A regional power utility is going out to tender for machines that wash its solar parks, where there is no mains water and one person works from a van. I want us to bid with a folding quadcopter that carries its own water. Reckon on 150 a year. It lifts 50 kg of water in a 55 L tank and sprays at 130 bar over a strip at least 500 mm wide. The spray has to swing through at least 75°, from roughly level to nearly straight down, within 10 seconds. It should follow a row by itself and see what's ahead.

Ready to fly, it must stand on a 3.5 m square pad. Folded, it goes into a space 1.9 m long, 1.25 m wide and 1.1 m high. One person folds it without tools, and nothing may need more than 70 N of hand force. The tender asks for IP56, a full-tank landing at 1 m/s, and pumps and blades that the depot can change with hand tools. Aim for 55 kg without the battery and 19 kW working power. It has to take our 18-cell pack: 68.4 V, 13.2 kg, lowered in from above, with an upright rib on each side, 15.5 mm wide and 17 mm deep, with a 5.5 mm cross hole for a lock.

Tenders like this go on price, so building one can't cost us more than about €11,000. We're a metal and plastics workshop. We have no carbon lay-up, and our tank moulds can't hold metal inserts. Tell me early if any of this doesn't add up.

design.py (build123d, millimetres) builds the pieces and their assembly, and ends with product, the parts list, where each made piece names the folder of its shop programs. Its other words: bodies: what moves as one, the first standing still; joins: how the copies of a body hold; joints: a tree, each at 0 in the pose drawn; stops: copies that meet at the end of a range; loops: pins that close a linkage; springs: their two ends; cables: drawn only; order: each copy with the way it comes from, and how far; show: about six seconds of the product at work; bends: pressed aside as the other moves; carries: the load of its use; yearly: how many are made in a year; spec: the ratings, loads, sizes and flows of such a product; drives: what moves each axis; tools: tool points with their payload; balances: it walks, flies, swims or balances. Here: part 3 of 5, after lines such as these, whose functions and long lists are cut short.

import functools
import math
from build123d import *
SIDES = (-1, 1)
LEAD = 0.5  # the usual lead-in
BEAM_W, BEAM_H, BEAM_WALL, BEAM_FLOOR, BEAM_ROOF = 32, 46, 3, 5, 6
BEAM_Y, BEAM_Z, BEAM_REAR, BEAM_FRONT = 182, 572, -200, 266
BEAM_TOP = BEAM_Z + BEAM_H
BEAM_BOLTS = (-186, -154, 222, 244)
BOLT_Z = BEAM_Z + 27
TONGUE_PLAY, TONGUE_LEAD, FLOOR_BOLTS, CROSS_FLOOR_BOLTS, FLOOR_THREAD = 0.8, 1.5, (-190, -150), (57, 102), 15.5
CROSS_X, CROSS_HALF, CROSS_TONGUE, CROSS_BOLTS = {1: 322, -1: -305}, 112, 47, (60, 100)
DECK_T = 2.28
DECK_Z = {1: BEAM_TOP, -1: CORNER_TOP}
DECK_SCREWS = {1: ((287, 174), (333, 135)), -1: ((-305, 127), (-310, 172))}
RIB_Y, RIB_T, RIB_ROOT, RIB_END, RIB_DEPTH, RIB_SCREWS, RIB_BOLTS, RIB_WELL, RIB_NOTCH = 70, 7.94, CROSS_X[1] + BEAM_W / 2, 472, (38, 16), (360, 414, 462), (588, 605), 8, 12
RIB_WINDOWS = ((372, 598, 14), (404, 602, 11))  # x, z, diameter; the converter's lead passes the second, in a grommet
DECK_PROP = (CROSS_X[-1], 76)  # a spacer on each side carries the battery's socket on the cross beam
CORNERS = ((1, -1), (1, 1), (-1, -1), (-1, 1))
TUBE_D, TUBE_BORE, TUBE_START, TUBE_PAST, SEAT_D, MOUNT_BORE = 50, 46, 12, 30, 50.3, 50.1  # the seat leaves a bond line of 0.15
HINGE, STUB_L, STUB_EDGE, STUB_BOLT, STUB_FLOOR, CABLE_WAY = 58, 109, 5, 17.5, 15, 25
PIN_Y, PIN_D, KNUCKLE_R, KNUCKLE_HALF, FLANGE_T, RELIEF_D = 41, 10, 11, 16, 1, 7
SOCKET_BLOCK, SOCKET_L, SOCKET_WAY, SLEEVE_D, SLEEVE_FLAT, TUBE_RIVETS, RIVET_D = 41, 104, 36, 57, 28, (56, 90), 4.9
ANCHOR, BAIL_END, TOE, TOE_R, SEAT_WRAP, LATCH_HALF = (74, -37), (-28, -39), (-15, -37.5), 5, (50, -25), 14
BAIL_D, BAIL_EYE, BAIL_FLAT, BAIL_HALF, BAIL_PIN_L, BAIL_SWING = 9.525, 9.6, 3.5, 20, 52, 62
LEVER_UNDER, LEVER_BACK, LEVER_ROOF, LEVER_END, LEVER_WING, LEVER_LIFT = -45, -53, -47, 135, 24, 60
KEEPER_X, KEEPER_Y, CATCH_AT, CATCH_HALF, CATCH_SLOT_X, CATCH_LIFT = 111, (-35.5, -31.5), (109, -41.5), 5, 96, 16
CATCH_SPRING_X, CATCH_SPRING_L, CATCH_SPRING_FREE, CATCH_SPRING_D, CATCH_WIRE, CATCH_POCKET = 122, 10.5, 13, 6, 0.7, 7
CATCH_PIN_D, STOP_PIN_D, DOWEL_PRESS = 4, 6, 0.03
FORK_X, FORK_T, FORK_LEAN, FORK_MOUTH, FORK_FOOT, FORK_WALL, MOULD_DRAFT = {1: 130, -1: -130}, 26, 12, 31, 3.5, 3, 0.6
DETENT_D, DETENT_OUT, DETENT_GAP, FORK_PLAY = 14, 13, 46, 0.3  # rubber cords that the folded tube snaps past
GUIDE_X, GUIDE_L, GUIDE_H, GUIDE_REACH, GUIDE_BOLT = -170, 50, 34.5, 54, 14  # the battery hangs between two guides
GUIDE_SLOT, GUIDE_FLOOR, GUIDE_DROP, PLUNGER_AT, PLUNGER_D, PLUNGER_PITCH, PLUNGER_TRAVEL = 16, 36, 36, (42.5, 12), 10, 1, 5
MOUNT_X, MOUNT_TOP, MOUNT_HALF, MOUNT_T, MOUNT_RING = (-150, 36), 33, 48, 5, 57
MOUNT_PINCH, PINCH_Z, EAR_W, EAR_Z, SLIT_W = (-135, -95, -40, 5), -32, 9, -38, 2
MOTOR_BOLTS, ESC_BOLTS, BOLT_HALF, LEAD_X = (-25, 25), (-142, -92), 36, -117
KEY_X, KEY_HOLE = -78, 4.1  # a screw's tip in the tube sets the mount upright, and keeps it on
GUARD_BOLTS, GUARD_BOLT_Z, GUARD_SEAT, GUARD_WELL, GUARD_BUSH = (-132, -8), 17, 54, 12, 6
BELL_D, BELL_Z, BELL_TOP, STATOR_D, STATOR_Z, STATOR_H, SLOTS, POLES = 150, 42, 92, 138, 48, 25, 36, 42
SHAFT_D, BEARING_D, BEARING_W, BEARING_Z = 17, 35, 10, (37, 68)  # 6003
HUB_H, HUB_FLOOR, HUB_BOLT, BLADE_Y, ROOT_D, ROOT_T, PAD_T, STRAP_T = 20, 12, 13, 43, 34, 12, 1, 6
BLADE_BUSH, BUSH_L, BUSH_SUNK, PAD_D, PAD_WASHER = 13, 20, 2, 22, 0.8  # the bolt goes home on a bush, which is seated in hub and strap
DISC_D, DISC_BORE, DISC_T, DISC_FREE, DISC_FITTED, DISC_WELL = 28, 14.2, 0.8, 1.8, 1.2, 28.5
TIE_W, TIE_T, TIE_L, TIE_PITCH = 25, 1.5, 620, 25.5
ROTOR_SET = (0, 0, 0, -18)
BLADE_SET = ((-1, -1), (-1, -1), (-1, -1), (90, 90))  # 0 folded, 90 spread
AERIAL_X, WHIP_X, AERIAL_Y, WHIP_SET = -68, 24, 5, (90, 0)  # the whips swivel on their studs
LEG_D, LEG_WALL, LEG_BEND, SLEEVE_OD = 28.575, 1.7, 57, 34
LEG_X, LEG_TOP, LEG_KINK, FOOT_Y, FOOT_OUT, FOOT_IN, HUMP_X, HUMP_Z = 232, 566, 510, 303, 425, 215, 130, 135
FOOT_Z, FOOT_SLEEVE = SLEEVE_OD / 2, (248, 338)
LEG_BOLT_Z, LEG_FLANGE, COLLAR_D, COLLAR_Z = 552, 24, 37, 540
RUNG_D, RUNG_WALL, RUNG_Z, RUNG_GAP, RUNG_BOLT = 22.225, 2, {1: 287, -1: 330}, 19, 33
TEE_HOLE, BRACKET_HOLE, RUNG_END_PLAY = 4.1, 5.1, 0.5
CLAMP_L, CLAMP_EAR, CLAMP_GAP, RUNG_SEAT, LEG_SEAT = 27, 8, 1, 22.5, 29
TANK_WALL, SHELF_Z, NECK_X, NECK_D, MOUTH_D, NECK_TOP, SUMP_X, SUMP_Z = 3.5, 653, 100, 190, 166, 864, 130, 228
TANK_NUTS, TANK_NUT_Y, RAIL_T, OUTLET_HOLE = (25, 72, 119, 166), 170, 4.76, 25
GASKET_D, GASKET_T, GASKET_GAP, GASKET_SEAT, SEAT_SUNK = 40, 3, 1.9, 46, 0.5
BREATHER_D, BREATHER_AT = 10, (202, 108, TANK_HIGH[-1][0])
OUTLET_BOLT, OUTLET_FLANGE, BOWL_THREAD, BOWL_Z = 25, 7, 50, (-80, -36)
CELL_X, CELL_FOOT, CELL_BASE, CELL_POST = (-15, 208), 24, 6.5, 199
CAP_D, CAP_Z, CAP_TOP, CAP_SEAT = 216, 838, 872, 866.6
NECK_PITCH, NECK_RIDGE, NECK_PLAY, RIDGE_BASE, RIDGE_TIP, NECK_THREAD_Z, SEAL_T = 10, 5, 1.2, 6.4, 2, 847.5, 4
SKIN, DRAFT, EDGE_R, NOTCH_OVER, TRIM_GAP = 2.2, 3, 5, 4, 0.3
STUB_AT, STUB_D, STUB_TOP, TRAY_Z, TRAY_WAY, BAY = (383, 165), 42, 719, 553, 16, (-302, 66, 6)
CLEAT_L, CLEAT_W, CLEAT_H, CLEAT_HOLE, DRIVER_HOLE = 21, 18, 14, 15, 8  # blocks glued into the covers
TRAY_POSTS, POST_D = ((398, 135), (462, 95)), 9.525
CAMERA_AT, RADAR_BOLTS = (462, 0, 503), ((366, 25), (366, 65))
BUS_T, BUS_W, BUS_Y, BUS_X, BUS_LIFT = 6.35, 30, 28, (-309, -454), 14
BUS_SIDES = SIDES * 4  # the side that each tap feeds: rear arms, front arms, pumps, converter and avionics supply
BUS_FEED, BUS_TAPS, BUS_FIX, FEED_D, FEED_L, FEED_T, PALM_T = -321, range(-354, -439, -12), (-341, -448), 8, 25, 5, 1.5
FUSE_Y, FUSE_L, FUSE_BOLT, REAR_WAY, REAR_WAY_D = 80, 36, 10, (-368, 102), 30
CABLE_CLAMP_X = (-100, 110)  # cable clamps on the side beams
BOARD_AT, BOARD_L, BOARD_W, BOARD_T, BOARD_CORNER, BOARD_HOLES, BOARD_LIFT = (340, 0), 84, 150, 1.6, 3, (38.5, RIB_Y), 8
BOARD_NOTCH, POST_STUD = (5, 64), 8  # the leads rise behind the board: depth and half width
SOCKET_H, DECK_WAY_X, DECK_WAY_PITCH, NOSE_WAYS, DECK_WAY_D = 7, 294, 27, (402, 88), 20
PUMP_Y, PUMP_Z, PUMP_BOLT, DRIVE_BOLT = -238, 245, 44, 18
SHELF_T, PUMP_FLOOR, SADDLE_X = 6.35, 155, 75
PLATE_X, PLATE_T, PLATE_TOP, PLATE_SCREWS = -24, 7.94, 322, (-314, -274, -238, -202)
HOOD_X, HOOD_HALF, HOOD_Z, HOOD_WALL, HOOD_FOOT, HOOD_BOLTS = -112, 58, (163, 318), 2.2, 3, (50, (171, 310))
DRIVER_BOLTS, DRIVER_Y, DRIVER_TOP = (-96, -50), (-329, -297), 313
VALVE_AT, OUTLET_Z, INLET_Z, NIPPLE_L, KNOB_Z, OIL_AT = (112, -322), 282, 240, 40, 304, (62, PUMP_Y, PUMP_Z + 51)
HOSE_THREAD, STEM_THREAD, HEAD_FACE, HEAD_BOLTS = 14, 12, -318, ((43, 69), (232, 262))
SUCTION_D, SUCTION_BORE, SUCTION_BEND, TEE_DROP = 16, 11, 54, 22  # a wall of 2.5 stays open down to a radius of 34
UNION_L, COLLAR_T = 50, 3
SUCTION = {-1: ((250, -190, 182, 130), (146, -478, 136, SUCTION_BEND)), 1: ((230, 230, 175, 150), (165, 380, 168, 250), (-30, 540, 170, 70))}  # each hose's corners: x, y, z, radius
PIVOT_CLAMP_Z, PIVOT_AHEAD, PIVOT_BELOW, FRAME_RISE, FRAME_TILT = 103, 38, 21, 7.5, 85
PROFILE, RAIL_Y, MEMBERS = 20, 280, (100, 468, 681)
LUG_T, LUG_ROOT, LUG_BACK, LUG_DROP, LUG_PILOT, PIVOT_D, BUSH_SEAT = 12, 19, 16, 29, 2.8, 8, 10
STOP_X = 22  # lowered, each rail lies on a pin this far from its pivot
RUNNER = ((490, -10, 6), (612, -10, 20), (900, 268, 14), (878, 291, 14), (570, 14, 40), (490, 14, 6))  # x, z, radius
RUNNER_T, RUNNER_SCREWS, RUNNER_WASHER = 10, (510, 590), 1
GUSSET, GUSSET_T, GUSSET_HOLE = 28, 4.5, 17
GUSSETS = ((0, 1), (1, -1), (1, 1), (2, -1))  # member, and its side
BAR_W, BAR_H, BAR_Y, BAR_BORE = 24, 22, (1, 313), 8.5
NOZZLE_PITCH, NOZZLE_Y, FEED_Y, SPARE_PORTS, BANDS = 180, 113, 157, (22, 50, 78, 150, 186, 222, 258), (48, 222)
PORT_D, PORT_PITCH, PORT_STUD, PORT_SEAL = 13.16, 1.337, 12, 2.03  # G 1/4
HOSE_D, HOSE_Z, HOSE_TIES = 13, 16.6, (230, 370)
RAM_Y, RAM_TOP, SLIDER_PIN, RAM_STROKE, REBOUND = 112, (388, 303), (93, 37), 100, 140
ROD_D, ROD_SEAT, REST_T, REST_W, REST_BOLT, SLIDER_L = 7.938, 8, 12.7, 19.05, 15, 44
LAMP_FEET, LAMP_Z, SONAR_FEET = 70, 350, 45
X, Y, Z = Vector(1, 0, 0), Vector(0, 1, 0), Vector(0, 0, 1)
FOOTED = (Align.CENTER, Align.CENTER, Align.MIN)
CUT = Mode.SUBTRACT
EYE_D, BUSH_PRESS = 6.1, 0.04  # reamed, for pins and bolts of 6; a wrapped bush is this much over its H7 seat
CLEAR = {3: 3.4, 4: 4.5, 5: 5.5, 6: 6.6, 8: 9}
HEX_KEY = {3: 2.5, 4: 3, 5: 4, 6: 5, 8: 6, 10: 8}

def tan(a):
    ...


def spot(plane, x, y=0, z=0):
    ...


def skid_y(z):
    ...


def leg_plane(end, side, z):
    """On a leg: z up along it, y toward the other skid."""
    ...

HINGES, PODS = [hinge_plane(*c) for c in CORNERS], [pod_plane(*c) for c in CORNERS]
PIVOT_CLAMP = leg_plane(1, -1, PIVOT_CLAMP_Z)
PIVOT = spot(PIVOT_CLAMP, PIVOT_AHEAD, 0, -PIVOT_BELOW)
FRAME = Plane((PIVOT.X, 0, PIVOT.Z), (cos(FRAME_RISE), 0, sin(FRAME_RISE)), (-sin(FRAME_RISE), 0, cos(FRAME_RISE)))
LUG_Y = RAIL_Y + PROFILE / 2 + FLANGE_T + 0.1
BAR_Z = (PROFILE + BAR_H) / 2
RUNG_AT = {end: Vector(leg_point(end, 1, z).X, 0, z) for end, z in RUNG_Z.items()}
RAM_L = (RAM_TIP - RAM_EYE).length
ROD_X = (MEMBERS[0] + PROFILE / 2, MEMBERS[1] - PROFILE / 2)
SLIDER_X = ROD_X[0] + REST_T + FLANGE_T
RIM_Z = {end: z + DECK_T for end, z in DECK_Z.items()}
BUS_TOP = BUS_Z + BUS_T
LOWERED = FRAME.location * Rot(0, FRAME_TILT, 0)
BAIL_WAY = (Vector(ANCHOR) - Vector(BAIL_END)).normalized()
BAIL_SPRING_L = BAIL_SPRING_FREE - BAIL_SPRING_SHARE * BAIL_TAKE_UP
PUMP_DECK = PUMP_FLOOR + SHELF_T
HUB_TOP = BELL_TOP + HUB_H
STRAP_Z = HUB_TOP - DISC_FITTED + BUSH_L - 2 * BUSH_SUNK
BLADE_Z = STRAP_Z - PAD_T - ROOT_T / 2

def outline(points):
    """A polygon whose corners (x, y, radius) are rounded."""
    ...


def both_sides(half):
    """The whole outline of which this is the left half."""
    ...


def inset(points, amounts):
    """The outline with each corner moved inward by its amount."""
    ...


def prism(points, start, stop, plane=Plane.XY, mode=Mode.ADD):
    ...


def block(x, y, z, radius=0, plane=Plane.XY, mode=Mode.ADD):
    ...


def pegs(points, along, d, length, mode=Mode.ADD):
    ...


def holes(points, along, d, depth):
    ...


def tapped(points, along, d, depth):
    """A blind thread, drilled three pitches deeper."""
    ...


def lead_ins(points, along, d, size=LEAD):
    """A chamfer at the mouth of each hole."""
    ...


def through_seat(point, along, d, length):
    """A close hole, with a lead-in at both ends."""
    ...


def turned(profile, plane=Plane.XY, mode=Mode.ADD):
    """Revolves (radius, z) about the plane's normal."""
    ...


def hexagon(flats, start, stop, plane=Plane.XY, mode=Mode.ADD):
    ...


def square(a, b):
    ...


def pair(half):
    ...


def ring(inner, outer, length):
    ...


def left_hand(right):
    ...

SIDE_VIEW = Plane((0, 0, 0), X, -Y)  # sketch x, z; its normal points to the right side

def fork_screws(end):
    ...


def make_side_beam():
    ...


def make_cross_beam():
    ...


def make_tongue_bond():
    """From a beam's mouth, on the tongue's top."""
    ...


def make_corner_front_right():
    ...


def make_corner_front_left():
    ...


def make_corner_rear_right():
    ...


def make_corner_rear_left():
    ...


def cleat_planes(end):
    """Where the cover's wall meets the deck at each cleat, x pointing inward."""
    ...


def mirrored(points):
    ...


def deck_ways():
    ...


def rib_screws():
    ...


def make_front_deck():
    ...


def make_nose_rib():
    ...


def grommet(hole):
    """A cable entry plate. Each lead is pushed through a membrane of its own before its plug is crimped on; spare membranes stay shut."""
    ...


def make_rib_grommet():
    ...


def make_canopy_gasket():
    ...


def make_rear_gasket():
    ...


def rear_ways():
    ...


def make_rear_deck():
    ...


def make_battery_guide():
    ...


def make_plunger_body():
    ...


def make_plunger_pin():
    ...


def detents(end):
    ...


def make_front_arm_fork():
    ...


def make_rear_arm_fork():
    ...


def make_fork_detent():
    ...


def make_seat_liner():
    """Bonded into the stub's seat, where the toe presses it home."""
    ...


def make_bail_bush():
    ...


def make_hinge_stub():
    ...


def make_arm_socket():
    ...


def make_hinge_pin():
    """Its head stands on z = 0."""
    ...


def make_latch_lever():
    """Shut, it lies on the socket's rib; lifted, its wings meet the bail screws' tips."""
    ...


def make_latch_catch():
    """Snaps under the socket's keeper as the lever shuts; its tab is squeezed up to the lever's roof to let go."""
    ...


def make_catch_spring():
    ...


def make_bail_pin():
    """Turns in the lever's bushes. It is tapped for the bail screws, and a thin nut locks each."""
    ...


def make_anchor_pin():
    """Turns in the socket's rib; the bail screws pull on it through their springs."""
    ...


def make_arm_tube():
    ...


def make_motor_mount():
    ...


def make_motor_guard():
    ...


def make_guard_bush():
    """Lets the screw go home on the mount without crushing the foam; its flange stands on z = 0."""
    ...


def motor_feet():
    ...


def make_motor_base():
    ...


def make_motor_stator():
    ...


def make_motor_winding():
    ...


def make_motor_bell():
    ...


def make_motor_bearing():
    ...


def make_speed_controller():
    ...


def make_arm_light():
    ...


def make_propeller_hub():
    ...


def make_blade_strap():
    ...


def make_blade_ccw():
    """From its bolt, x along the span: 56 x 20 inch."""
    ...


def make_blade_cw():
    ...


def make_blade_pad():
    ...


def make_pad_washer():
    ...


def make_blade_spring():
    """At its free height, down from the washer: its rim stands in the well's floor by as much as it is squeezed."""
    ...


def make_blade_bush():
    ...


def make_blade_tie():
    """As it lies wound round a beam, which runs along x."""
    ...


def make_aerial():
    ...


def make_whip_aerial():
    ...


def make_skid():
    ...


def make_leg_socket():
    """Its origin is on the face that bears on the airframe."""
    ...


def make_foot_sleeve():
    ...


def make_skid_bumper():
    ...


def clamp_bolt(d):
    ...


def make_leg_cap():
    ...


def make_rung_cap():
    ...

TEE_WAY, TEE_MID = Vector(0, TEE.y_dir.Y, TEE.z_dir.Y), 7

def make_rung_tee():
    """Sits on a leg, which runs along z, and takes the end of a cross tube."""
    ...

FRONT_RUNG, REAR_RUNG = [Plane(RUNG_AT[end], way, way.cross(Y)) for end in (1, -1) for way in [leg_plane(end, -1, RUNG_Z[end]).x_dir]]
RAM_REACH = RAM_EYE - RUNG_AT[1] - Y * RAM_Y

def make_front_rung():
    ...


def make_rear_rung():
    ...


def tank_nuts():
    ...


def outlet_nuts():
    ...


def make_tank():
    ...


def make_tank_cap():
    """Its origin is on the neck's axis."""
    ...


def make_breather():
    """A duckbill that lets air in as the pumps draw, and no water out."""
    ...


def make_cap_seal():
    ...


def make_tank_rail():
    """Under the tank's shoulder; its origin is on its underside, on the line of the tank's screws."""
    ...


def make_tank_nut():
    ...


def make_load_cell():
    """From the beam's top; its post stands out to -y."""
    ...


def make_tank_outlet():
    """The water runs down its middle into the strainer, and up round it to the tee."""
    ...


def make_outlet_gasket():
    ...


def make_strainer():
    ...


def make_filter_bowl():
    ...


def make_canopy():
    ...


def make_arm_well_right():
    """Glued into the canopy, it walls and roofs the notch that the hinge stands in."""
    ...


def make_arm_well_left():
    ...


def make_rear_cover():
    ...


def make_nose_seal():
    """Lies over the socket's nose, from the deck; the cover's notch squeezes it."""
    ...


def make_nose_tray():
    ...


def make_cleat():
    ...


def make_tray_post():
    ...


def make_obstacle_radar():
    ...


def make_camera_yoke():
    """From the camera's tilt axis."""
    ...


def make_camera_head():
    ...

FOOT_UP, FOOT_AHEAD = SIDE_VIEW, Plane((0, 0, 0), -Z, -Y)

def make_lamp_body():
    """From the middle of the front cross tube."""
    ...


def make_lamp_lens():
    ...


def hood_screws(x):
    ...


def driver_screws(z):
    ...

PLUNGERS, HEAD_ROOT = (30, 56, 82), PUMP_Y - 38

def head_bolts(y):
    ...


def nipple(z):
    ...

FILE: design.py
def make_pump_head():
    """Three plungers' bores with their six valves, and the unloader."""
    vx, vy = VALVE_AT
    with BuildPart() as head:
        block((16, 96), (HEAD_FACE, HEAD_ROOT), (210, 276), 4)
        for x in PLUNGERS:
            pegs([(x, -316, 206)], Z, 23, 74)
            hexagon(19, 280, 288, Plane((x, -316, 0)))
            hexagon(19, 0, 9, Plane((x, -327, 216), X, -Y))
            pegs([(x, -316, 216)], -Y, 22, 11)
        holes(head_bolts(HEAD_FACE), -Y, 11, 20)
        holes(head_bolts(HEAD_FACE), Y, CLEAR[6], HEAD_ROOT - HEAD_FACE)
        pegs([(vx, vy, 210)], Z, 26, KNOB_Z - 210)
        pegs([(vx, vy, KNOB_Z)], Z, STEM_THREAD, 14)
        for z in (222, 266):
            pegs([(90, vy + 6, z)], X, 18, 20)
        pegs([(vx, vy, OUTLET_Z)], Y, 22, 40)
        for z in (INLET_Z, OUTLET_Z):
            pegs([(vx, vy, z)], -Y, 19, NIPPLE_L)
            pegs([nipple(z)], -Y, HOSE_THREAD, 10)
            hexagon(22, 26, 36, Plane((vx, vy, z), X, -Y))
        holes([(x, HEAD_ROOT, PUMP_Z) for x in PLUNGERS], -Y, 12, 44)
        holes([(x, -316, 218) for x in PLUNGERS], Z, 9, 52)  # valve bores and galleries
        holes([(PLUNGERS[0], -316, z) for z in (222, 270)], X, 6, vx - PLUNGERS[0])
        holes([(vx, vy + 3, z) for z in (220, 265)], Z, 9, 21)
        holes([(vx, vy + 8, z) for z in (INLET_Z, OUTLET_Z)], -Y, 7, NIPPLE_L + 18)
    return head.part


def make_pump_knob():
    with BuildPart() as knob:
        turned([(0, 16), (STEM_THREAD / 2, 16), (STEM_THREAD / 2, 0), (17, 0), (15.5, 74, 4), (0, 74)])
        with BuildSketch(Plane.XY.offset(10)):
            with PolarLocations(17.5, 10):
                Circle(3)
        extrude(amount=64, mode=CUT)
    return knob.part


def make_oil_cap():
    with BuildPart() as cap:
        turned([(0, -10), (STEM_THREAD / 2, -10), (STEM_THREAD / 2, 0), (8, 0), (8, 8), (13, 8), (13, 20, 2), (0, 20)])
    return cap.part


def make_suction_coupler():
    with BuildPart() as coupler:
        turned([(6, 11), (HOSE_THREAD / 2, 11), (HOSE_THREAD / 2, 0), (14, 0), (17, 4), (17, 28), (13, 30), (13, 34), (17, 36), (16, 56), (11, 58), (8, 58), (8, 44), (6, 44)])
    return coupler.part


def make_swivel_nut():
    """The end of a pressure hose: a fluted grip and the hose's ferrule."""
    with BuildPart() as nut:
        turned([(3, 11), (HOSE_THREAD / 2, 11), (HOSE_THREAD / 2, 0), (12, 0), (15, 3), (15, 37), (9, 40), (8, 40), (8, 56), (6.5, 56), (6.5, 44), (3, 44)])
        with BuildSketch(Plane.XY.offset(3)):
            with PolarLocations(16, 12):
                Circle(2.2)
        extrude(amount=37, mode=CUT)
    return nut.part


def make_hose_union():
    with BuildPart() as union:
        half = [(6, 8), (8, 8), (8, UNION_L / 2), (9.5, UNION_L / 2), (9.5, 23), (12, 22), (12, 8), (10.5, 6)]
        turned(both_sides(half))
    return union.part


def make_union_collar():
    """Pressed in, it lets the hose go."""
    return ring(SUCTION_D, 24, COLLAR_T)


def suction_corners(side):
    """From the tank's tee to the pump's coupler."""
    x, z = -side * VALVE_AT[0], SUMP_Z - TEE_DROP
    return [(SUMP_X, side * 26, z), (SUMP_X, side * 85, z, 2 * SUCTION_BEND), *SUCTION[side], (x, side * 482, INLET_Z, SUCTION_BEND), (x, -side * (nipple(0).Y - 44), INLET_Z)]


def union_plane(side):
    a, b = [Vector(corner[:3]) for corner in suction_corners(side)[-4:-2]]
    return Plane(a + (b - a) * 0.64, z_dir=b - a)


def hose(corners):
    points = [Vector(tuple(corner)[:3]) for corner in corners]
    with BuildPart() as tube:
        with BuildLine() as path:
            FilletPolyline(*points, radius=[corner[3] for corner in corners[1:-1]])
        with BuildSketch(Plane(points[0], z_dir=points[1] - points[0])):
            Circle(SUCTION_D / 2)
            Circle(SUCTION_BORE / 2, mode=CUT)
        sweep(path=path.wire())
    return tube.part


def make_tank_hose(side):
    return hose([*suction_corners(side)[:-3], spot(union_plane(side), 0, 0, -8)])


def make_pump_hose(side):
    return hose([spot(union_plane(side), 0, 0, 8), *suction_corners(side)[-3:]])


HOOD_RIM = Plane((PLATE_X - PLATE_T, 0, 0), -Y, -X)  # sketch -y, z; its normal points away from the plate
HOOD_L = HOOD_RIM.origin.X - HOOD_X


def hood_plan(wall=0):
    y, z = (-PUMP_Y - HOOD_HALF, -PUMP_Y + HOOD_HALF), HOOD_Z
    return HOOD_RIM * outline(inset([(y[0], z[0], 8), (y[1], z[0], 8), (y[1], z[1], 8), (y[0], z[1], 8)], wall))

def hood_corners(start, radius, mode):
    """Cones that widen away from the plate, round the four screws."""
    with Locations(*[Plane(p, z_dir=-X).location for p in hood_screws(HOOD_RIM.origin.X - start)]):
        Cone(radius, radius + (HOOD_L - start) * tan(MOULD_DRAFT), HOOD_L - start, align=FOOTED, mode=mode)


@functools.cache
def hood_skin():
    with BuildPart() as skin:
        extrude(hood_plan(), HOOD_L, taper=MOULD_DRAFT)
        hood_corners(HOOD_FOOT, 4.2, CUT)
    return skin.part


def make_pump_hood():
    face = HOOD_RIM.origin.X
    notch = lambda z, half, depth: [(face, z - half), (face - depth, z - half + 1, 1), (face - depth, z + half - 1, 1), (face, z + half)]
    with BuildPart() as room:
        extrude(hood_plan(HOOD_WALL), HOOD_L - HOOD_WALL, taper=MOULD_DRAFT)
        hood_corners(0, 6.3, CUT)
    with BuildPart() as hood:
        add(hood_skin())
        add(room.part, mode=CUT)
        holes(hood_screws(face), -X, CLEAR[4], HOOD_FOOT)
        with BuildSketch(Plane((HOOD_X, PUMP_Y, PUMP_Z), Y, X)):  # grille
            for radius, count in ((21, 12), (31.5, 18), (42, 24)):
                with PolarLocations(radius, count):
                    SlotOverall(9.5, 4.5, rotation=35)
        extrude(amount=HOOD_WALL, mode=CUT)
        for z in range(200, 290, 16):  # air outlets toward the tank
            prism(notch(z, 4, 40), -PUMP_Y - HOOD_HALF, -PUMP_Y - HOOD_HALF + 4, SIDE_VIEW, CUT)
        prism(notch(292, 8, 12), -PUMP_Y + HOOD_HALF - 4, -PUMP_Y + HOOD_HALF, SIDE_VIEW, CUT)  # for the phase leads
    return hood.part


DRIVER_X = (HOOD_X + 2, PLATE_X - PLATE_T - 1)


def lid_screws():
    return [(x, DRIVER_Y[0], z) for x in (DRIVER_X[0] + 8, DRIVER_X[1] - 8) for z in (PUMP_DECK + 9, DRIVER_TOP - 9)]


def make_pump_driver():
    outer, inner = DRIVER_Y
    with BuildPart() as driver:
        block(DRIVER_X, (PUMP_DECK, DRIVER_TOP), (-inner, -outer - 2.8), 5, SIDE_VIEW)
        for z, by in (((-outer - 2.8, -outer - 2), 1.5), ((-outer - 2, -outer), 0.5)):  # the seam, and the lid
            block((DRIVER_X[0] + by, DRIVER_X[1] - by), (PUMP_DECK + by, DRIVER_TOP - by), z, 5 - by, SIDE_VIEW)
        holes(lid_screws(), Y, 3, 8)
        holes(driver_screws(PUMP_DECK), Z, 4, 10)
        block((-58, -38), (inner - 17, inner - 1), (DRIVER_TOP, 338), 4)
        turned([(0, 0), (6, 0), (6, 20), (10, 22), (10, 50), (8, 51), (11, 52), (11, 84), (9, 85), (11, 86), (11, 118), (7, 126), (0, 126)], Plane((-40, inner - 9, 330), Y, X))  # its plug
    return driver.part


# ---------------------------------------------------------------- spray frame, from its pivots
def stop_pin(y):
    return (LOWERED * Pos(STOP_X, y, -(PROFILE + STOP_PIN_D) / 2)).position


def pivot_clamp():
    """On the right leg, which runs along z; its lug stands square to the frame's axis."""
    across = PIVOT_CLAMP.to_local_coords(PIVOT_CLAMP.origin - Y)
    eye = PIVOT_CLAMP.to_local_coords(Vector(PIVOT.X, -LUG_Y, PIVOT.Z))
    lug, ear, stop = Plane(eye, X, across), clamp_bolt(LEG_D), PIVOT_CLAMP.to_local_coords(stop_pin(-LUG_Y))
    heel, foot = -PIVOT_BELOW - 11, -PIVOT_BELOW - LUG_DROP
    with BuildPart() as clamp:
        block((LUG_BACK - PIVOT_AHEAD, 10), pair(40), (0, LUG_T), 0, lug)
        prism([(0, foot), (60, foot), (60, CLAMP_L / 2), (LUG_ROOT, CLAMP_L / 2), (LUG_ROOT, heel), (0, heel)], -60, 60, SIDE_VIEW, Mode.INTERSECT)
        block((CLAMP_GAP, LUG_ROOT), pair(ear + 5), pair(CLAMP_L / 2))
        holes([(0, 0, -40)], Z, LEG_D, 60)
        tapped([(CLAMP_GAP, y, 0) for y in pair(ear)], X, 4, 12)
        holes([eye], across, 6, LUG_T)
        holes([eye], across, PIVOT_D, LUG_PILOT)
        holes([stop], across, STOP_PIN_D - DOWEL_PRESS, LUG_T)
        lead_ins([eye], across, PIVOT_D)
        lead_ins([stop], across, STOP_PIN_D - DOWEL_PRESS)
    return clamp.part


def make_pivot_clamp_right():
    return pivot_clamp()


def make_pivot_clamp_left():
    return left_hand(pivot_clamp())


def slotted_profile(start, stop):
    """20 x 20 with four slots 6, along x."""
    with BuildSketch(Plane.YZ.offset(start), mode=Mode.PRIVATE) as section:
        RectangleRounded(PROFILE, PROFILE, 1.5)
        with PolarLocations(0, 4):
            add(outline(both_sides([(10.5, 3.1), (8.2, 3.1), (8.2, 5.5), (6.6, 5.5), (3.9, 2.8)])), mode=CUT)
        Circle(2.1, mode=CUT)
    extrude(section.sketch, stop - start, dir=X)


def make_frame_rail():
    with BuildPart() as rail:
        slotted_profile(-12, MEMBERS[-1] + PROFILE / 2)
        holes([(0, -PROFILE / 2, 0)], Y, BUSH_SEAT, PROFILE)
    return rail.part


def make_frame_member():
    with BuildPart() as member:
        slotted_profile(PROFILE / 2 - RAIL_Y, RAIL_Y - PROFILE / 2)
    return member.part


def make_frame_runner():
    """Stands on a rail's outer side; it rises behind the spray bar and passes over the nozzles."""
    with BuildPart() as runner:
        prism(RUNNER, *pair(RUNNER_T / 2), SIDE_VIEW)
        holes([(x, -RUNNER_T / 2, 0) for x in RUNNER_SCREWS], Y, CLEAR[4], RUNNER_T)
    return runner.part


def make_gusset():
    with BuildPart() as gusset:
        prism([(0, 0), (GUSSET, 0), (GUSSET, GUSSET_T), (GUSSET_T, GUSSET), (0, GUSSET)], -9, 9)
        block((GUSSET_T, 40), (GUSSET_T, 40), pair(6.5), mode=CUT)
        holes([(GUSSET_HOLE, 0, 0)], Y, CLEAR[4], GUSSET_T)
        holes([(0, GUSSET_HOLE, 0)], X, CLEAR[4], GUSSET_T)
    return gusset.part


def make_slot_nut():
    with BuildPart() as nut:  # from the profile's face; its length lies along x
        prism([(y, z) for z, y in both_sides([(-0.6, 2.9), (-1.8, 2.9), (-1.8, 5), (-3.4, 5), (-5.4, 3)])], -5, 5, Plane.YZ)
        holes([(0, 0, 0)], -Z, 4, 6)
    return nut.part


def make_rod_rest():
    with BuildPart() as rest:
        block((0, REST_T), pair(REST_BOLT + 7), pair(REST_W / 2))
        holes([(REST_T, 0, 0)], -X, ROD_SEAT, 10)
        lead_ins([(REST_T, 0, 0)], -X, ROD_SEAT)
        holes([(0, y, 0) for y in pair(REST_BOLT)], X, CLEAR[4], REST_T)
        holes([(REST_T, y, 0) for y in pair(REST_BOLT)], -X, ROD_SEAT, REST_T - 6.5)
    return rest.part


def make_guide_rod():
    with BuildPart() as rod:
        pegs([(ROD_X[0] + REST_T - 9.8, 0, 0)], X, ROD_D, ROD_X[1] - ROD_X[0] - 2 * (REST_T - 9.8))
    return rod.part


def make_slider():
    """Its ears reach back over the first member."""
    (x, z), front = SLIDER_PIN, SLIDER_X + SLIDER_L
    with BuildPart() as slider:
        prism([(SLIDER_X, -9), (front, -9), (front, 14, 4), (x + 2, z + 10, 9), (x - 9, z + 8, 7), (x - 9, z - 7, 7), (SLIDER_X, 14, 4)], -12, 12, SIDE_VIEW)
        block((x - 10, front), pair(6.2), (9, z + 12), mode=CUT)
        through_seat((SLIDER_X, 0, 0), X, BUSH_SEAT, SLIDER_L)
        through_seat((x, -12, z), Y, EYE_D, 24)
    return slider.part


def make_actuator_bracket():
    """From the cross tube's axis, x toward the actuator's eye."""
    reach = RAM_REACH.length
    with BuildPart() as bracket:
        prism([(-18, -18, 12), (12, -18, 20), (reach + 8, -8, 7), (reach + 8, 8, 7), (12, 18, 20), (-18, 18, 12)], -6, 6, SIDE_VIEW)
        through_seat((0, -6, 0), Y, RUNG_SEAT, 12)
        through_seat((reach, -6, 0), Y, EYE_D, 12)
        holes([(0, 0, -18)], Z, BRACKET_HOLE, 36)
    return bracket.part


def make_actuator_housing():
    """From its rear pin, z along the rod, the motor at +x."""
    with BuildPart() as housing:
        for y in ((-12, -6.2), (6.2, 12)):
            prism([(-9, 15), (-9, -9, 8), (9, -9, 8), (9, 15)], *y, SIDE_VIEW)
        with BuildSketch(Plane.XY.offset(14)):
            with Locations((18, 0)):
                SlotCenterToCenter(36, 40)
        extrude(amount=28)
        with BuildSketch(Plane.XY.offset(21)):  # the seam of the gear case's cover
            with Locations((18, 0)):
                SlotCenterToCenter(36, 42)
                SlotCenterToCenter(36, 39, mode=CUT)
        extrude(amount=0.8, mode=CUT)
        holes([(x, y, 14) for x in (16, 46) for y in pair(12)], Z, 5.5, 3)  # its screws' wells
        turned([(0, 42), (18.5, 42), (18.5, 100, 3), (6, 100), (6, 103), (0, 103)], Plane((36, 0, 0)))
        pegs([(0, 0, 42)], Z, 28, 118)
        holes([(0, 0, 44)], Z, 18.1, 120)
        holes([(0, -12, 0)], Y, EYE_D, 24)
    return housing.part


def make_actuator_wiper():
    return ring(18.1, 32, 10)


def make_actuator_rod():
    with BuildPart() as rod:
        pegs([(0, 0, 44)], Z, 18, RAM_L - 58)
        prism([(-8, RAM_L - 14), (-8, RAM_L + 8, 7.5), (8, RAM_L + 8, 7.5), (8, RAM_L - 14)], -6, 6, SIDE_VIEW)
        holes([(0, -6, RAM_L)], Y, EYE_D, 12)
    return rod.part


NOZZLES = (NOZZLE_Y, NOZZLE_Y + NOZZLE_PITCH)


def make_spray_bar():
    """The left half, on its own axis; the right one is the same, turned over."""
    with BuildPart() as bar:
        block(pair(BAR_W / 2), pair(BAR_H / 2), (-BAR_Y[1], -BAR_Y[0]), 1.5, SIDE_VIEW)
        holes([(0, 0, 0)], Y, BAR_BORE, BAR_Y[1])
        holes([(0, BAR_Y[0], 0)], Y, 10, 12.5)
        holes([(0, BAR_Y[1], 0)], -Y, 10, 12.5)
        tapped([(BAR_W / 2, y, 0) for y in NOZZLES], -X, PORT_D, PORT_STUD)
        tapped([(-BAR_W / 2, FEED_Y, 0)], X, PORT_D, PORT_STUD)
        tapped([(BAR_W / 2, y, 0) for y in SPARE_PORTS], -X, 8, 10)
    return bar.part


def make_nozzle_coupler():
    with BuildPart() as coupler:  # G 1/4 to the 1/4 inch quick socket
        turned([(3, -PORT_STUD), (PORT_D / 2, -PORT_STUD), (PORT_D / 2, 0), (8, 0), (8, 9), (11, 10), (11, 26), (9, 28), (5.9, 28), (5.9, 12), (3, 12)])
        hexagon(19, 0, 7)
        holes([(0, 0, 0)], Z, 6, 8)
    return coupler.part


def make_nozzle_tip():
    with BuildPart() as tip:
        turned([(2, 12), (5.9, 12), (5.9, 28), (7, 28), (8, 37), (13, 39), (13, 46, 2), (4, 46), (4, 44), (0.45, 44), (0.45, 40), (2, 40)])
        with BuildSketch(Plane.XY.offset(37)):
            with PolarLocations(22, 4, 45):
                Circle(10.5)
        extrude(amount=9, mode=CUT)
    return tip.part


def make_bar_inlet():
    with BuildPart() as inlet:  # G 1/4
        turned([(3, -PORT_STUD), (PORT_D / 2, -PORT_STUD), (PORT_D / 2, 0), (8, 0), (8, 16), (11, 18), (11, 32), (9, 33), (9, 52), (HOSE_THREAD / 2, 52), (HOSE_THREAD / 2, 62), (3, 62)])
        hexagon(19, 0, 7)
        hexagon(21, 40, 48)
        holes([(0, 0, 0)], Z, 6, 52)
    return inlet.part


def make_port_seal():
    return ring(13.74, 20.57, PORT_SEAL)


def make_hose_tie():
    """Round a rail and the pressure hose on it, from the rail's axis."""
    half, r = PROFILE / 2, HOSE_D / 2
    inner = [(y, z, k) for z, y, k in both_sides([(-half, half, 1.4), (half, half, 1.4), (HOSE_Z + r, r * 0.7, 6)])]
    with BuildPart() as tie:
        prism(inset(inner, -1.3), -2.4, 2.4, Plane.YZ)
        block(pair(4), pair(4), (-half - 6, -half - 1), 1)
        prism(inner, -4, 4, Plane.YZ, CUT)
    return tie.part


def make_band_clamp():
    """Round the bar and the front member, from the member's axis."""
    top = PROFILE / 2 + BAR_H
    inner = [(-PROFILE / 2, -PROFILE / 2, 1.4), (PROFILE / 2, -PROFILE / 2, 1.4), (BAR_W / 2, PROFILE / 2, 1.4), (BAR_W / 2, top, 1.4), (-BAR_W / 2, top, 1.4), (-BAR_W / 2, PROFILE / 2, 1.4)]
    with BuildPart() as band:
        prism(inset(inner, -0.8), -6, 6, SIDE_VIEW)
        pegs([(BAR_W / 2 + 4, 0, -8)], Z, 9, 24)
        hexagon(7, 16, 21, Plane((BAR_W / 2 + 4.8, 0, 0)))
        prism(inner, -6, 6, SIDE_VIEW, CUT)
    return band.part


# ---------------------------------------------------------------- standard parts
@functools.cache
def cap_screw(d, length):
    with BuildPart() as screw:  # ISO 4762
        head = {3: 5.5, 4: 7, 5: 8.5, 6: 10, 8: 13}[d] / 2
        turned([(0, -length), (d / 2 - 0.4, -length), (d / 2, 0.4 - length), (d / 2, 0), (head, 0), (head, 0.9 * d), (head - 0.1 * d, d), (0, d)])
        hexagon(HEX_KEY[d], 0.45 * d, d, mode=CUT)
    return screw.part


@functools.cache
def button_screw(d, length):
    with BuildPart() as screw:  # ISO 7380
        head, high = {3: 5.7, 4: 7.6, 5: 9.5, 6: 10.5, 8: 14}[d] / 2, 0.55 * d
        turned([(0, -length), (d / 2 - 0.4, -length), (d / 2, 0.4 - length), (d / 2, 0), (head, 0), (head, 0.15 * high), (0.8 * head, 0.65 * high), (0.5 * head, high), (0, high)])
        hexagon({3: 2, 4: 2.5, 5: 3, 6: 4, 8: 5}[d], 0.3 * high, high, mode=CUT)
    return screw.part


@functools.cache
def tapping_screw(length):
    with BuildPart() as screw:  # 3.5
        turned([(0, -length), (0.35, -length), (1.75, 2.8 - length), (1.75, 0), (3.3, 0), (3.3, 1.7), (2.25, 2.9), (0, 2.9)])
    return screw.part


@functools.cache
def set_screw(d, length):
    with BuildPart() as screw:  # ISO 4026
        Cylinder(d / 2, length, align=(Align.CENTER, Align.CENTER, Align.MAX))
        hexagon(d / 2, -3, 0, mode=CUT)
    return screw.part


@functools.cache
def lock_nut(d):
    flats, body, high = {4: (7, 3.2, 5), 5: (8, 4.7, 6.2), 6: (10, 5.2, 7)}[d]
    with BuildPart() as nut:  # ISO 10511
        hexagon(flats, 0, body)
        Cylinder(flats * 0.45, high, align=FOOTED)
        holes([(0, 0, 0)], Z, d, high)
    return nut.part


@functools.cache
def plain_nut(d, flats, high):
    with BuildPart() as nut:
        hexagon(flats, 0, high)
        holes([(0, 0, 0)], Z, d, high)
    return nut.part


@functools.cache
def flanged_bush(d, length):
    flange, back = {8: 7.5, 10: 9}[d], (d + 2 + BUSH_PRESS) / 2
    with BuildPart() as bush:  # the flange stands on z = 0
        turned([(d / 2, FLANGE_T), (flange - LEAD, FLANGE_T), (flange, FLANGE_T - LEAD), (flange, 0), (back, 0), (back, FLANGE_T + LEAD - length), (back - 0.3, FLANGE_T - length), (d / 2, FLANGE_T - length)])
    return bush.part


def make_pivot_bolt():
    with BuildPart() as bolt:  # ISO 7379, 8 x 25
        turned([(0, 5.5), (6.5, 5.5), (6.5, 0), (3.98, 0), (3.98, -25), (3, -25), (3, -36), (0, -36)])
        hexagon(4, 2, 5.5, mode=CUT)
    return bolt.part


def make_hinge_clip():
    with BuildPart() as clip:  # DIN 6799, 8
        add(ring(8, 16, 1))
        block((0, 9), pair(3.4), (0, 1), mode=CUT)
    return clip.part


def make_bail_spring():
    """Four conical washers, face to face and back to back, as fitted."""
    step, thick, bore, rim = BAIL_SPRING_L / 4, 1.2, 2.65, 5.5
    outside = [p for k in (0, 2) for p in ((rim, (k + 1) * step - thick), (rim, (k + 1) * step + thick), (bore + 0.5, (k + 2) * step))]
    with BuildPart() as stack:  # DIN 6796
        turned([(bore, 0), (bore + 0.5, 0), *outside, (bore, BAIL_SPRING_L)])
    return stack.part


def make_feed_washer():
    return ring(8.4, 18, 2)  # DIN 6796, drawn flat by its nut


def make_lug_screw():
    with BuildPart() as screw:  # with its captive conical washer, drawn flat
        with Locations((0, 0, 1.2)):
            add(button_screw(5, 10))
        Cylinder(5.5, 1.2, align=FOOTED)
    return screw.part


def make_feed_stud():
    r = FEED_D / 2
    with BuildPart() as stud:  # its knurled neck bites into the bar
        turned([(0, 2), (6.25, 2), (6.25, 0), (r + 0.04, 0), (r + 0.04, -4), (r, -4.5), (r, LEAD - FEED_L), (r - LEAD, -FEED_L), (0, -FEED_L)])
    return stud.part


def make_tube_rivet():
    grip = SLEEVE_FLAT - TUBE_BORE / 2
    with BuildPart() as rivet:  # as set
        turned([(1.5, 1.6), (3, 1.4), (4.75, 0.6), (4.75, 0), (2.4, 0), (2.4, -grip - 0.2), (3.4, -grip - 0.3), (3.4, -grip - 2), (2.2, -grip - 4.5), (0, -grip - 4.5), (0, 0), (1.5, 0)])
    return rivet.part


def dowel(d, length):
    with BuildPart() as pin:  # ISO 8734
        Cylinder(d / 2, length, align=FOOTED)
        chamfer(pin.edges().filter_by(GeomType.CIRCLE), 0.1 * d)
    return pin.part


def make_board_post():
    with BuildPart() as post:
        hexagon(5.5, 0, BOARD_LIFT)
        pegs([(0, 0, 0)], -Z, 3, POST_STUD)
        holes([(0, 0, BOARD_LIFT)], -Z, 3, 6.5)
    return post.part


# ---------------------------------------------------------------- places
def seat(point, outward):
    """A screw's, nut's or bush's place: its z points away from the face that it bears on."""
    return Plane(point, z_dir=outward).location


def seats(points, outward):
    return [seat(p, outward) for p in points]


def within(frames, places):
    return [(f.location if isinstance(f, Plane) else f) * p for f in frames for p in places]


HERE = Location()
ARMS = range(4)
TOPSIDE = [h.location * Rot(0 if h.z_dir.Z > 0 else 180, 0, 0) for h in HINGES]  # z up, for what goes in from above
PINS = [Plane(spot(h, 0, PIN_Y), h.x_dir, h.z_dir * math.copysign(1, h.z_dir.Z)) for h in HINGES]
ANCHOR_PIN, BAIL_PIN = Plane((*ANCHOR, 0), BAIL_WAY, Z), Plane((*BAIL_END, 0), -BAIL_WAY, Z)
BAIL_SEATS = seats([spot(ANCHOR_PIN, BAIL_FLAT, 0, z) for z in pair(BAIL_HALF)], BAIL_WAY)
CATCH_SPRING = Plane((CATCH_SPRING_X, LEVER_ROOF - 1, 0), z_dir=Y)
GUARD_BUSHES = within(PODS, [seat((x, s * GUARD_SEAT, GUARD_BOLT_Z), Y * s) for s in SIDES for x in GUARD_BOLTS])
ROTORS = [pod.location * Rot(0, 0, angle) for pod, angle in zip(PODS, ROTOR_SET)]
BLADES = [[ROTORS[k] * Pos(0, s * BLADE_Y, BLADE_Z) * Rot(0, 0, 180 - s * angle) for s, angle in zip(SIDES, BLADE_SET[k])] for k in ARMS]
LEG_TOPS = [Pos(end * LEG_X, side * BEAM_Y, BEAM_Z) for end, side in CORNERS]
TEES = [leg_plane(end, side, RUNG_Z[end]) for end, side in CORNERS]
PUMPS = [HERE, Rot(0, 0, 180)]
SADDLES = within(PUMPS, [Plane((x, -skid_y(HUMP_Z), HUMP_Z), Y, X).location for x in pair(SADDLE_X)])
PIVOT_CAPS = [Plane(p.origin, p.y_dir * side, p.z_dir).location for side in SIDES for p in [leg_plane(1, side, PIVOT_CLAMP_Z)]]
LEG_CAPS = [*within(TEES, [Pos(0, 0, TEE_MID)]), *SADDLES, *PIVOT_CAPS]
RUNG_CAPS = [*[Pos(RUNG_AT[1] + Y * y) * FOOT_UP.location for y in pair(LAMP_FEET)], Pos(RUNG_AT[1]) * FOOT_AHEAD.location, *[Pos(RUNG_AT[-1] + Y * y) * FOOT_UP.location for y in pair(SONAR_FEET)]]
CLEATS = [*cleat_planes(1), *cleat_planes(-1)]
CELLS = [Pos(x, side * BEAM_Y, BEAM_TOP) * Rot(0, 0, 90 + 90 * side) for x in CELL_X for side in SIDES]
RAILS = [Pos(0, -TANK_NUT_Y, SHELF_Z - RAIL_T), Pos(0, TANK_NUT_Y, SHELF_Z) * Rot(180, 0, 0)]
FORKS = [Pos(FORK_X[end], side * BEAM_Y, BEAM_TOP) * Rot(0, 0, 90 + 90 * side) for end, side in CORNERS]
GUIDES = [Pos(GUIDE_X, side * BEAM_Y, BEAM_TOP) * Rot(0, 0, 90 + 90 * side) for side in SIDES]
BARS = within([FRAME], [Pos(MEMBERS[-1], 0, BAR_Z) * Rot(turn, 0, 0) for turn in (180, 0)])
NOZZLE_SEATS = within(BARS, seats([(BAR_W / 2 + PORT_SEAL, y, 0) for y in NOZZLES], X))
INLETS = within(BARS, [seat((-BAR_W / 2 - PORT_SEAL, FEED_Y, 0), -X)])
GUSSET_PLANES = [Plane((MEMBERS[m] + way * PROFILE / 2, side * (RAIL_Y - PROFILE / 2), 0), X * way, Z * -way * side) for m, way in GUSSETS for side in SIDES]
RAIL_NUTS = [Plane(spot(g, GUSSET_HOLE), X, g.y_dir).location for g in GUSSET_PLANES]
MEMBER_NUTS = [Plane(spot(g, 0, GUSSET_HOLE), Y, g.x_dir).location for g in GUSSET_PLANES]
RESTS = [Plane((x, RAM_Y, 0), X * way, Z) for x, way in zip(ROD_X, (1, -1))]
REST_NUTS = [Plane(spot(r, 0, y), Y, r.x_dir).location for r in RESTS for y in pair(REST_BOLT)]
RUNNER_NUTS = [Plane((x, side * (RAIL_Y + PROFILE / 2), 0), X, Y * side).location for side in SIDES for x in RUNNER_SCREWS]
BUS_LUGS = [Pos(x, side * BUS_Y, BUS_TOP) * Rot(0, 0, 90 * way) for x, way in zip(BUS_TAPS, BUS_SIDES) for side in SIDES]
BUS_FEET = mirrored([(x, BUS_Y) for x in BUS_FIX])
PLUNGERS_AT = [seat((GUIDE_X - GUIDE_L / 2, side * (BEAM_Y - PLUNGER_AT[0]), BEAM_TOP + PLUNGER_AT[1]), -X) for side in SIDES]
CABLE_CLAMPS = [*[Pos(x, side * (BEAM_Y - BEAM_W / 2), BEAM_Z) * Rot(0, 0, 90 + 90 * side) for side in SIDES for x in CABLE_CLAMP_X],
                Plane((CROSS_X[1] - BEAM_W / 2, BEAM_H / 2, BEAM_Z + 12), Z, -Y).location]
FOOT_SLEEVES = [seat((x, side * FOOT_Y, FOOT_Z), X) for side in SIDES for x in (FOOT_SLEEVE[0], -FOOT_SLEEVE[1])]
BUMPERS = [seat(((FOOT_IN + HUMP_X) / 2, side * skid_y((FOOT_Z + HUMP_Z) / 2), (FOOT_Z + HUMP_Z) / 2), (FOOT_IN - HUMP_X, side * (FOOT_Y - skid_y(HUMP_Z)), FOOT_Z - HUMP_Z)) for side in SIDES]
BONDS = [Plane((*mouth, BEAM_TOP - BEAM_ROOF - TONGUE_PLAY), way, Z).location for end, side in CORNERS
         for mouth, way in (((BEAM_FRONT if end > 0 else BEAM_REAR, side * BEAM_Y), X * -end), ((CROSS_X[end], side * CROSS_HALF), Y * -side))]
BOARD_Z = RIM_Z[1] + BOARD_LIFT
STUB_ROOF = STUB_TOP - SKIN


def cap_screws(caps, d):
    return within(caps, seats([(x, -CLAMP_GAP - CLAMP_EAR, 0) for x in pair(clamp_bolt(d))], -Y))


def fitted(shape, places):
    return [place * shape for place in places]


if __name__ == "__main__":
    on_frame = lambda places: within([FRAME], places)
    assembly = Compound(children=[
        *fitted(make_side_beam(), [Pos(0, side * BEAM_Y, BEAM_Z) for side in SIDES]),  # Side beam
        *fitted(make_cross_beam(), [Pos(x, 0, BEAM_Z) * Rot(0, 0, 90) for x in CROSS_X.values()]),  # Cross beam
        HERE * make_corner_front_right(),  # Corner front right-1
        HERE * make_corner_front_left(),  # Corner front left-1
        HERE * make_corner_rear_right(),  # Corner rear right-1
        HERE * make_corner_rear_left(),  # Corner rear left-1
        *fitted(button_screw(6, 20), [seat((x, s * (BEAM_Y + BEAM_W / 2), BOLT_Z), Y * s) for s in SIDES for x in BEAM_BOLTS]),  # Beam screw
        *fitted(button_screw(6, 20), [seat((x + end * BEAM_W / 2, s * y, BOLT_Z), X * end) for end, x in CROSS_X.items() for y in CROSS_BOLTS for s in SIDES]),  # Cross beam screw
        *fitted(cap_screw(6, 14), seats(mirrored([(x, BEAM_Y, BEAM_Z) for x in FLOOR_BOLTS] + [(x, y, BEAM_Z) for x in CROSS_X.values() for y in CROSS_FLOOR_BOLTS]), -Z)),  # Floor screw
        *fitted(make_tongue_bond(), BONDS),  # Tongue bond
        HERE * make_front_deck(),  # Front deck-1
        *fitted(make_nose_rib(), [Pos(0, y, 0) for y in pair(RIB_Y)]),  # Nose rib
        *fitted(button_screw(4, 10), [Pos(*p, RIM_Z[1]) for p in mirrored(rib_screws())]),  # Rib screw
        *fitted(cap_screw(4, 40), seats([(RIB_ROOT - BEAM_W + BEAM_WALL + TONGUE_PLAY, y, z) for y in pair(RIB_Y) for z in RIB_BOLTS], -X)),  # Rib bolt
        *fitted(make_rib_grommet(), [Pos(RIB_WINDOWS[1][0], y, RIB_WINDOWS[1][1]) for y in pair(RIB_Y)]),  # Rib grommet
        *fitted(grommet(DECK_WAY_D), [Pos(*p, DECK_Z[1]) for p in deck_ways()]),  # Grommet
        Pos(0, 0, RIM_Z[1]) * make_canopy_gasket(),  # Canopy gasket-1
        HERE * make_rear_deck(),  # Rear deck-1
        *fitted(grommet(REAR_WAY_D), [Pos(*p, DECK_Z[-1]) for p in rear_ways()]),  # Rear grommet
        Pos(0, 0, RIM_Z[-1]) * make_rear_gasket(),  # Rear gasket-1
        *fitted(ring(4.3, 8, DECK_Z[-1] - BEAM_TOP), [Pos(*p, BEAM_TOP) for p in mirrored([DECK_PROP])]),  # Deck prop
        *fitted(button_screw(4, 25), [Pos(*p, RIM_Z[-1]) for p in mirrored([DECK_PROP])]),  # Prop screw
        *fitted(button_screw(4, 10), [Pos(*p, RIM_Z[end]) for end in (1, -1) for p in mirrored(DECK_SCREWS[end])]),  # Deck screw
        *fitted(make_front_arm_fork(), FORKS[:2]),  # Front arm fork
        *fitted(make_rear_arm_fork(), FORKS[2:]),  # Rear arm fork
        *fitted(make_fork_detent(), [f * seat(p, X) for f, (end, _) in zip(FORKS, CORNERS) for p in detents(end)]),  # Fork detent
        *fitted(cap_screw(4, 60), within(FORKS, [Pos(x - FORK_X[1], 0, FORK_FOOT) for x in fork_screws(1)])),  # Fork screw
        *fitted(lock_nut(4), within(FORKS, seats([(x - FORK_X[1], 0, -BEAM_H - FORK_PLAY - FORK_FOOT) for x in fork_screws(1)], -Z))),  # Fork nut
        *fitted(make_battery_guide(), GUIDES),  # Battery guide
        *fitted(button_screw(4, 40), within(GUIDES, [Pos(x, 0, GUIDE_H) for x in pair(GUIDE_BOLT)])),  # Guide screw
        *fitted(make_plunger_body(), PLUNGERS_AT),  # Plunger body
        *fitted(make_plunger_pin(), PLUNGERS_AT),  # Plunger pin

        *fitted(make_hinge_stub(), within(HINGES, [HERE])),  # Hinge stub
        *fitted(cap_screw(6, 30), within(HINGES, seats([(STUB_FLOOR - STUB_L, *p) for p in square(STUB_BOLT, STUB_BOLT)], X))),  # Stub screw
        *fitted(flanged_bush(10, 12), within(HINGES, [seat((0, PIN_Y, s * KNUCKLE_HALF), Z * s) for s in SIDES])),  # Hinge bush
        *fitted(make_seat_liner(), within(HINGES, [HERE])),  # Seat liner
        *fitted(make_hinge_pin(), within(PINS, [Pos(0, 0, HINGE / 2)])),  # Hinge pin
        *fitted(make_hinge_clip(), within(PINS, [Pos(0, 0, -HINGE / 2 - 1.25)])),  # Hinge clip
        *fitted(make_arm_socket(), within(HINGES, [HERE])),  # Arm socket
        *fitted(make_arm_tube(), TOPSIDE),  # Arm tube
        *fitted(make_tube_rivet(), within(TOPSIDE, [seat((x, 0, s * SLEEVE_FLAT), Z * s) for s in SIDES for x in TUBE_RIVETS])),  # Tube rivet
        *fitted(make_latch_lever(), within(HINGES, [HERE])),  # Latch lever
        *fitted(make_latch_catch(), within(HINGES, [HERE])),  # Latch catch
        *fitted(make_catch_spring(), within(HINGES, [CATCH_SPRING.location])),  # Catch spring
        *fitted(dowel(CATCH_PIN_D, 2 * LATCH_HALF), within(HINGES, [Pos(*CATCH_AT, -LATCH_HALF)])),  # Catch pin
        *fitted(make_bail_bush(), within(HINGES, [seat((*BAIL_END, s * (LATCH_HALF - LEAD)), Z * -s) for s in SIDES])),  # Bail bush
        *fitted(make_bail_pin(), within(HINGES, [BAIL_PIN.location])),  # Bail pin

        *fitted(make_anchor_pin(), within(HINGES, [ANCHOR_PIN.location])),  # Anchor pin
        *fitted(make_bail_spring(), within(HINGES, BAIL_SEATS)),  # Bail spring
        *fitted(cap_screw(5, 120), within(HINGES, within(BAIL_SEATS, [Pos(0, 0, BAIL_SPRING_L)]))),  # Bail screw
        *fitted(plain_nut(5, 8, 2.5), within(HINGES, [Plane(spot(BAIL_PIN, BAIL_FLAT, 0, z), Z, -BAIL_WAY).location for z in pair(BAIL_HALF)])),  # Bail nut

        *fitted(make_motor_mount(), within(PODS, [HERE])),  # Motor mount
        *fitted(cap_screw(5, 18), within(PODS, seats([(x, -EAR_W, PINCH_Z) for x in MOUNT_PINCH], -Y))),  # Pinch screw
        *fitted(button_screw(4, 10), within(PODS, [Pos(KEY_X, 0, MOUNT_TOP)])),  # Key screw
        *fitted(make_motor_base(), within(PODS, [HERE])),  # Motor base
        *fitted(make_motor_stator(), within(PODS, [HERE])),  # Motor stator
        *fitted(make_motor_winding(), within(PODS, [HERE])),  # Motor winding
        *fitted(make_motor_bearing(), within(PODS, [Pos(0, 0, z) for z in BEARING_Z])),  # Motor bearing
        *fitted(make_motor_bell(), ROTORS),  # Motor bell
        *fitted(cap_screw(6, 16), within(PODS, seats([(x, y, z - MOUNT_T) for x, y, z in motor_feet()], -Z))),  # Motor screw
        *fitted(make_speed_controller(), within(PODS, [HERE])),  # Speed controller
        *fitted(make_arm_light(), within(PODS, [HERE])),  # Arm light
        *fitted(cap_screw(4, 12), within(PODS, seats([(x, y, MOUNT_TOP - MOUNT_T) for x in ESC_BOLTS for y in pair(BOLT_HALF)], -Z))),  # Controller screw
        *fitted(make_motor_guard(), within(PODS, [HERE])),  # Motor guard
        *fitted(make_guard_bush(), GUARD_BUSHES),  # Guard bush
        *fitted(button_screw(4, 12), within(GUARD_BUSHES, [Pos(0, 0, FLANGE_T)])),  # Guard screw
        *fitted(make_aerial(), within(PODS[:3], [Pos(AERIAL_X, AERIAL_Y, EAR_Z)])),  # Aerial
        *fitted(make_whip_aerial(), [pod.location * Pos(WHIP_X, AERIAL_Y, EAR_Z) * Rot(0, 0, turn) for pod, turn in zip(PODS[::2], WHIP_SET)]),  # Whip aerial
        *fitted(make_propeller_hub(), within(ROTORS, [Pos(0, 0, BELL_TOP)])),  # Propeller hub
        *fitted(cap_screw(6, 22), within(ROTORS, [Pos(*p, BELL_TOP + HUB_FLOOR) for p in square(HUB_BOLT, HUB_BOLT)])),  # Hub screw
        *fitted(make_blade_bush(), within(ROTORS, [Pos(0, y, HUB_TOP - DISC_FITTED - BUSH_SUNK) for y in pair(BLADE_Y)])),  # Blade bush
        *fitted(make_blade_spring(), within(ROTORS, [Pos(0, y, HUB_TOP) for y in pair(BLADE_Y)])),  # Blade spring
        *fitted(make_pad_washer(), within(ROTORS, [Pos(0, y, HUB_TOP) for y in pair(BLADE_Y)])),  # Pad washer
        *fitted(make_blade_pad(), within(ROTORS, [Pos(0, y, z) for z in (HUB_TOP + PAD_WASHER, STRAP_Z - PAD_T) for y in pair(BLADE_Y)])),  # Blade pad
        *fitted(make_blade_ccw(), BLADES[0] + BLADES[3]),  # Blade CCW
        *fitted(make_blade_cw(), BLADES[1] + BLADES[2]),  # Blade CW
        *fitted(make_blade_strap(), within(ROTORS, [Pos(0, 0, STRAP_Z)])),  # Blade strap
        *fitted(button_screw(8, 40), within(ROTORS, [Pos(0, y, STRAP_Z + STRAP_T) for y in pair(BLADE_Y)])),  # Blade bolt
        *fitted(make_blade_tie(), [Pos(CROSS_X[-1], (k - 1.5) * TIE_PITCH, BEAM_Z) * Rot(0, 0, 90) for k in ARMS]),  # Blade tie

        *fitted(make_leg_socket(), LEG_TOPS),  # Leg socket
        *fitted(cap_screw(6, 20), within(LEG_TOPS, seats([(x, 0, LEG_TOP - BEAM_Z) for x in pair(LEG_FLANGE)], -Z))),  # Socket screw
        *fitted(make_skid(), PUMPS),  # Skid
        *fitted(button_screw(5, 45), [seat((end * LEG_X, s * (BEAM_Y + COLLAR_D / 2 - 1), LEG_BOLT_Z), Y * s) for end, s in CORNERS]),  # Leg bolt
        *fitted(lock_nut(5), [seat((end * LEG_X, s * (BEAM_Y - COLLAR_D / 2 + 1), LEG_BOLT_Z), Y * -s) for end, s in CORNERS]),  # Leg nut
        *fitted(make_foot_sleeve(), FOOT_SLEEVES),  # Foot sleeve
        *fitted(make_skid_bumper(), BUMPERS),  # Skid bumper
        *fitted(make_rung_tee(), within(TEES, [HERE])),  # Rung tee
        FRONT_RUNG.location * make_front_rung(),  # Front rung-1
        REAR_RUNG.location * make_rear_rung(),  # Rear rung-1
        *fitted(cap_screw(4, 40), within(TEES, [seat(TEE_WAY * RUNG_BOLT + X * 15, X)])),  # Rung bolt
        *fitted(lock_nut(4), within(TEES, [seat(TEE_WAY * RUNG_BOLT - X * 15, -X)])),  # Rung nut
        *fitted(make_leg_cap(), LEG_CAPS),  # Leg cap
        *fitted(make_rung_cap(), RUNG_CAPS),  # Rung cap
        *fitted(cap_screw(4, 20), cap_screws(LEG_CAPS[:4] + PIVOT_CAPS, LEG_D) + cap_screws(RUNG_CAPS, RUNG_D)),  # Clamp screw

        HERE * make_tank(),  # Tank-1
        Pos(NECK_X, 0, 0) * make_tank_cap(),  # Tank cap-1
        Pos(NECK_X, 0, CAP_SEAT - SEAL_T) * make_cap_seal(),  # Cap seal-1
        Pos(*BREATHER_AT) * make_breather(),  # Breather-1
        Pos(SUMP_X, 0, SUMP_Z) * make_tank_outlet(),  # Tank outlet-1
        Pos(SUMP_X, 0, SUMP_Z - GASKET_GAP) * make_outlet_gasket(),  # Outlet gasket-1
        Pos(SUMP_X, 0, SUMP_Z) * make_strainer(),  # Strainer-1
        Pos(SUMP_X, 0, SUMP_Z) * make_filter_bowl(),  # Filter bowl-1
        *fitted(button_screw(5, 16), seats([(x, y, z - OUTLET_FLANGE) for x, y, z in outlet_nuts()], -Z)),  # Outlet screw
        *fitted(make_tank_nut(), [Pos(*p) for p in tank_nuts() + outlet_nuts()]),  # Tank nut
        *fitted(make_tank_rail(), RAILS),  # Tank rail
        *fitted(button_screw(5, 12), seats([(x, y, z - RAIL_T) for x, y, z in tank_nuts()], -Z)),  # Tank screw
        *fitted(make_load_cell(), CELLS),  # Load cell
        *fitted(button_screw(4, 12), within(CELLS, [Pos(x, 0, CELL_BASE) for x in pair(CELL_FOOT)])),  # Cell screw
        *fitted(button_screw(5, 12), [Pos(x, y, SHELF_Z) for x in CELL_X for y in pair(CELL_POST)]),  # Rail screw

        HERE * make_canopy(),  # Canopy-1
        HERE * make_arm_well_right(),  # Arm well right-1
        HERE * make_arm_well_left(),  # Arm well left-1
        HERE * make_rear_cover(),  # Rear cover-1
        Pos(0, 0, RIM_Z[-1]) * make_nose_seal(),  # Nose seal-1
        HERE * make_nose_tray(),  # Nose tray-1
        *fitted(make_cleat(), within(CLEATS, [HERE])),  # Cleat
        *fitted(tapping_screw(13), within(CLEATS, [seat((CLEAT_HOLE, 0, -DECK_T), -Z)])),  # Cover screw
        *fitted(make_tray_post(), [Pos(*p, TRAY_Z + SKIN) for p in mirrored(TRAY_POSTS)]),  # Tray post
        *fitted(button_screw(4, 10), [*[Pos(*p, RIM_Z[1]) for p in mirrored(TRAY_POSTS)], *seats([(*p, TRAY_Z) for p in mirrored(TRAY_POSTS)], -Z)]),  # Post screw
        HERE * make_obstacle_radar(),  # Obstacle radar-1
        Pos(*CAMERA_AT) * make_camera_yoke(),  # Camera yoke-1
        Pos(*CAMERA_AT) * make_camera_head(),  # Camera head-1
        *fitted(button_screw(4, 10), [Pos(*p, TRAY_Z + SKIN) for p in (*RADAR_BOLTS, *mirrored([(CAMERA_AT[0], 28)]))]),  # Sensor screw
        Pos(RUNG_AT[1]) * make_lamp_body(),  # Lamp body-1
        Pos(RUNG_AT[1]) * make_lamp_lens(),  # Lamp lens-1
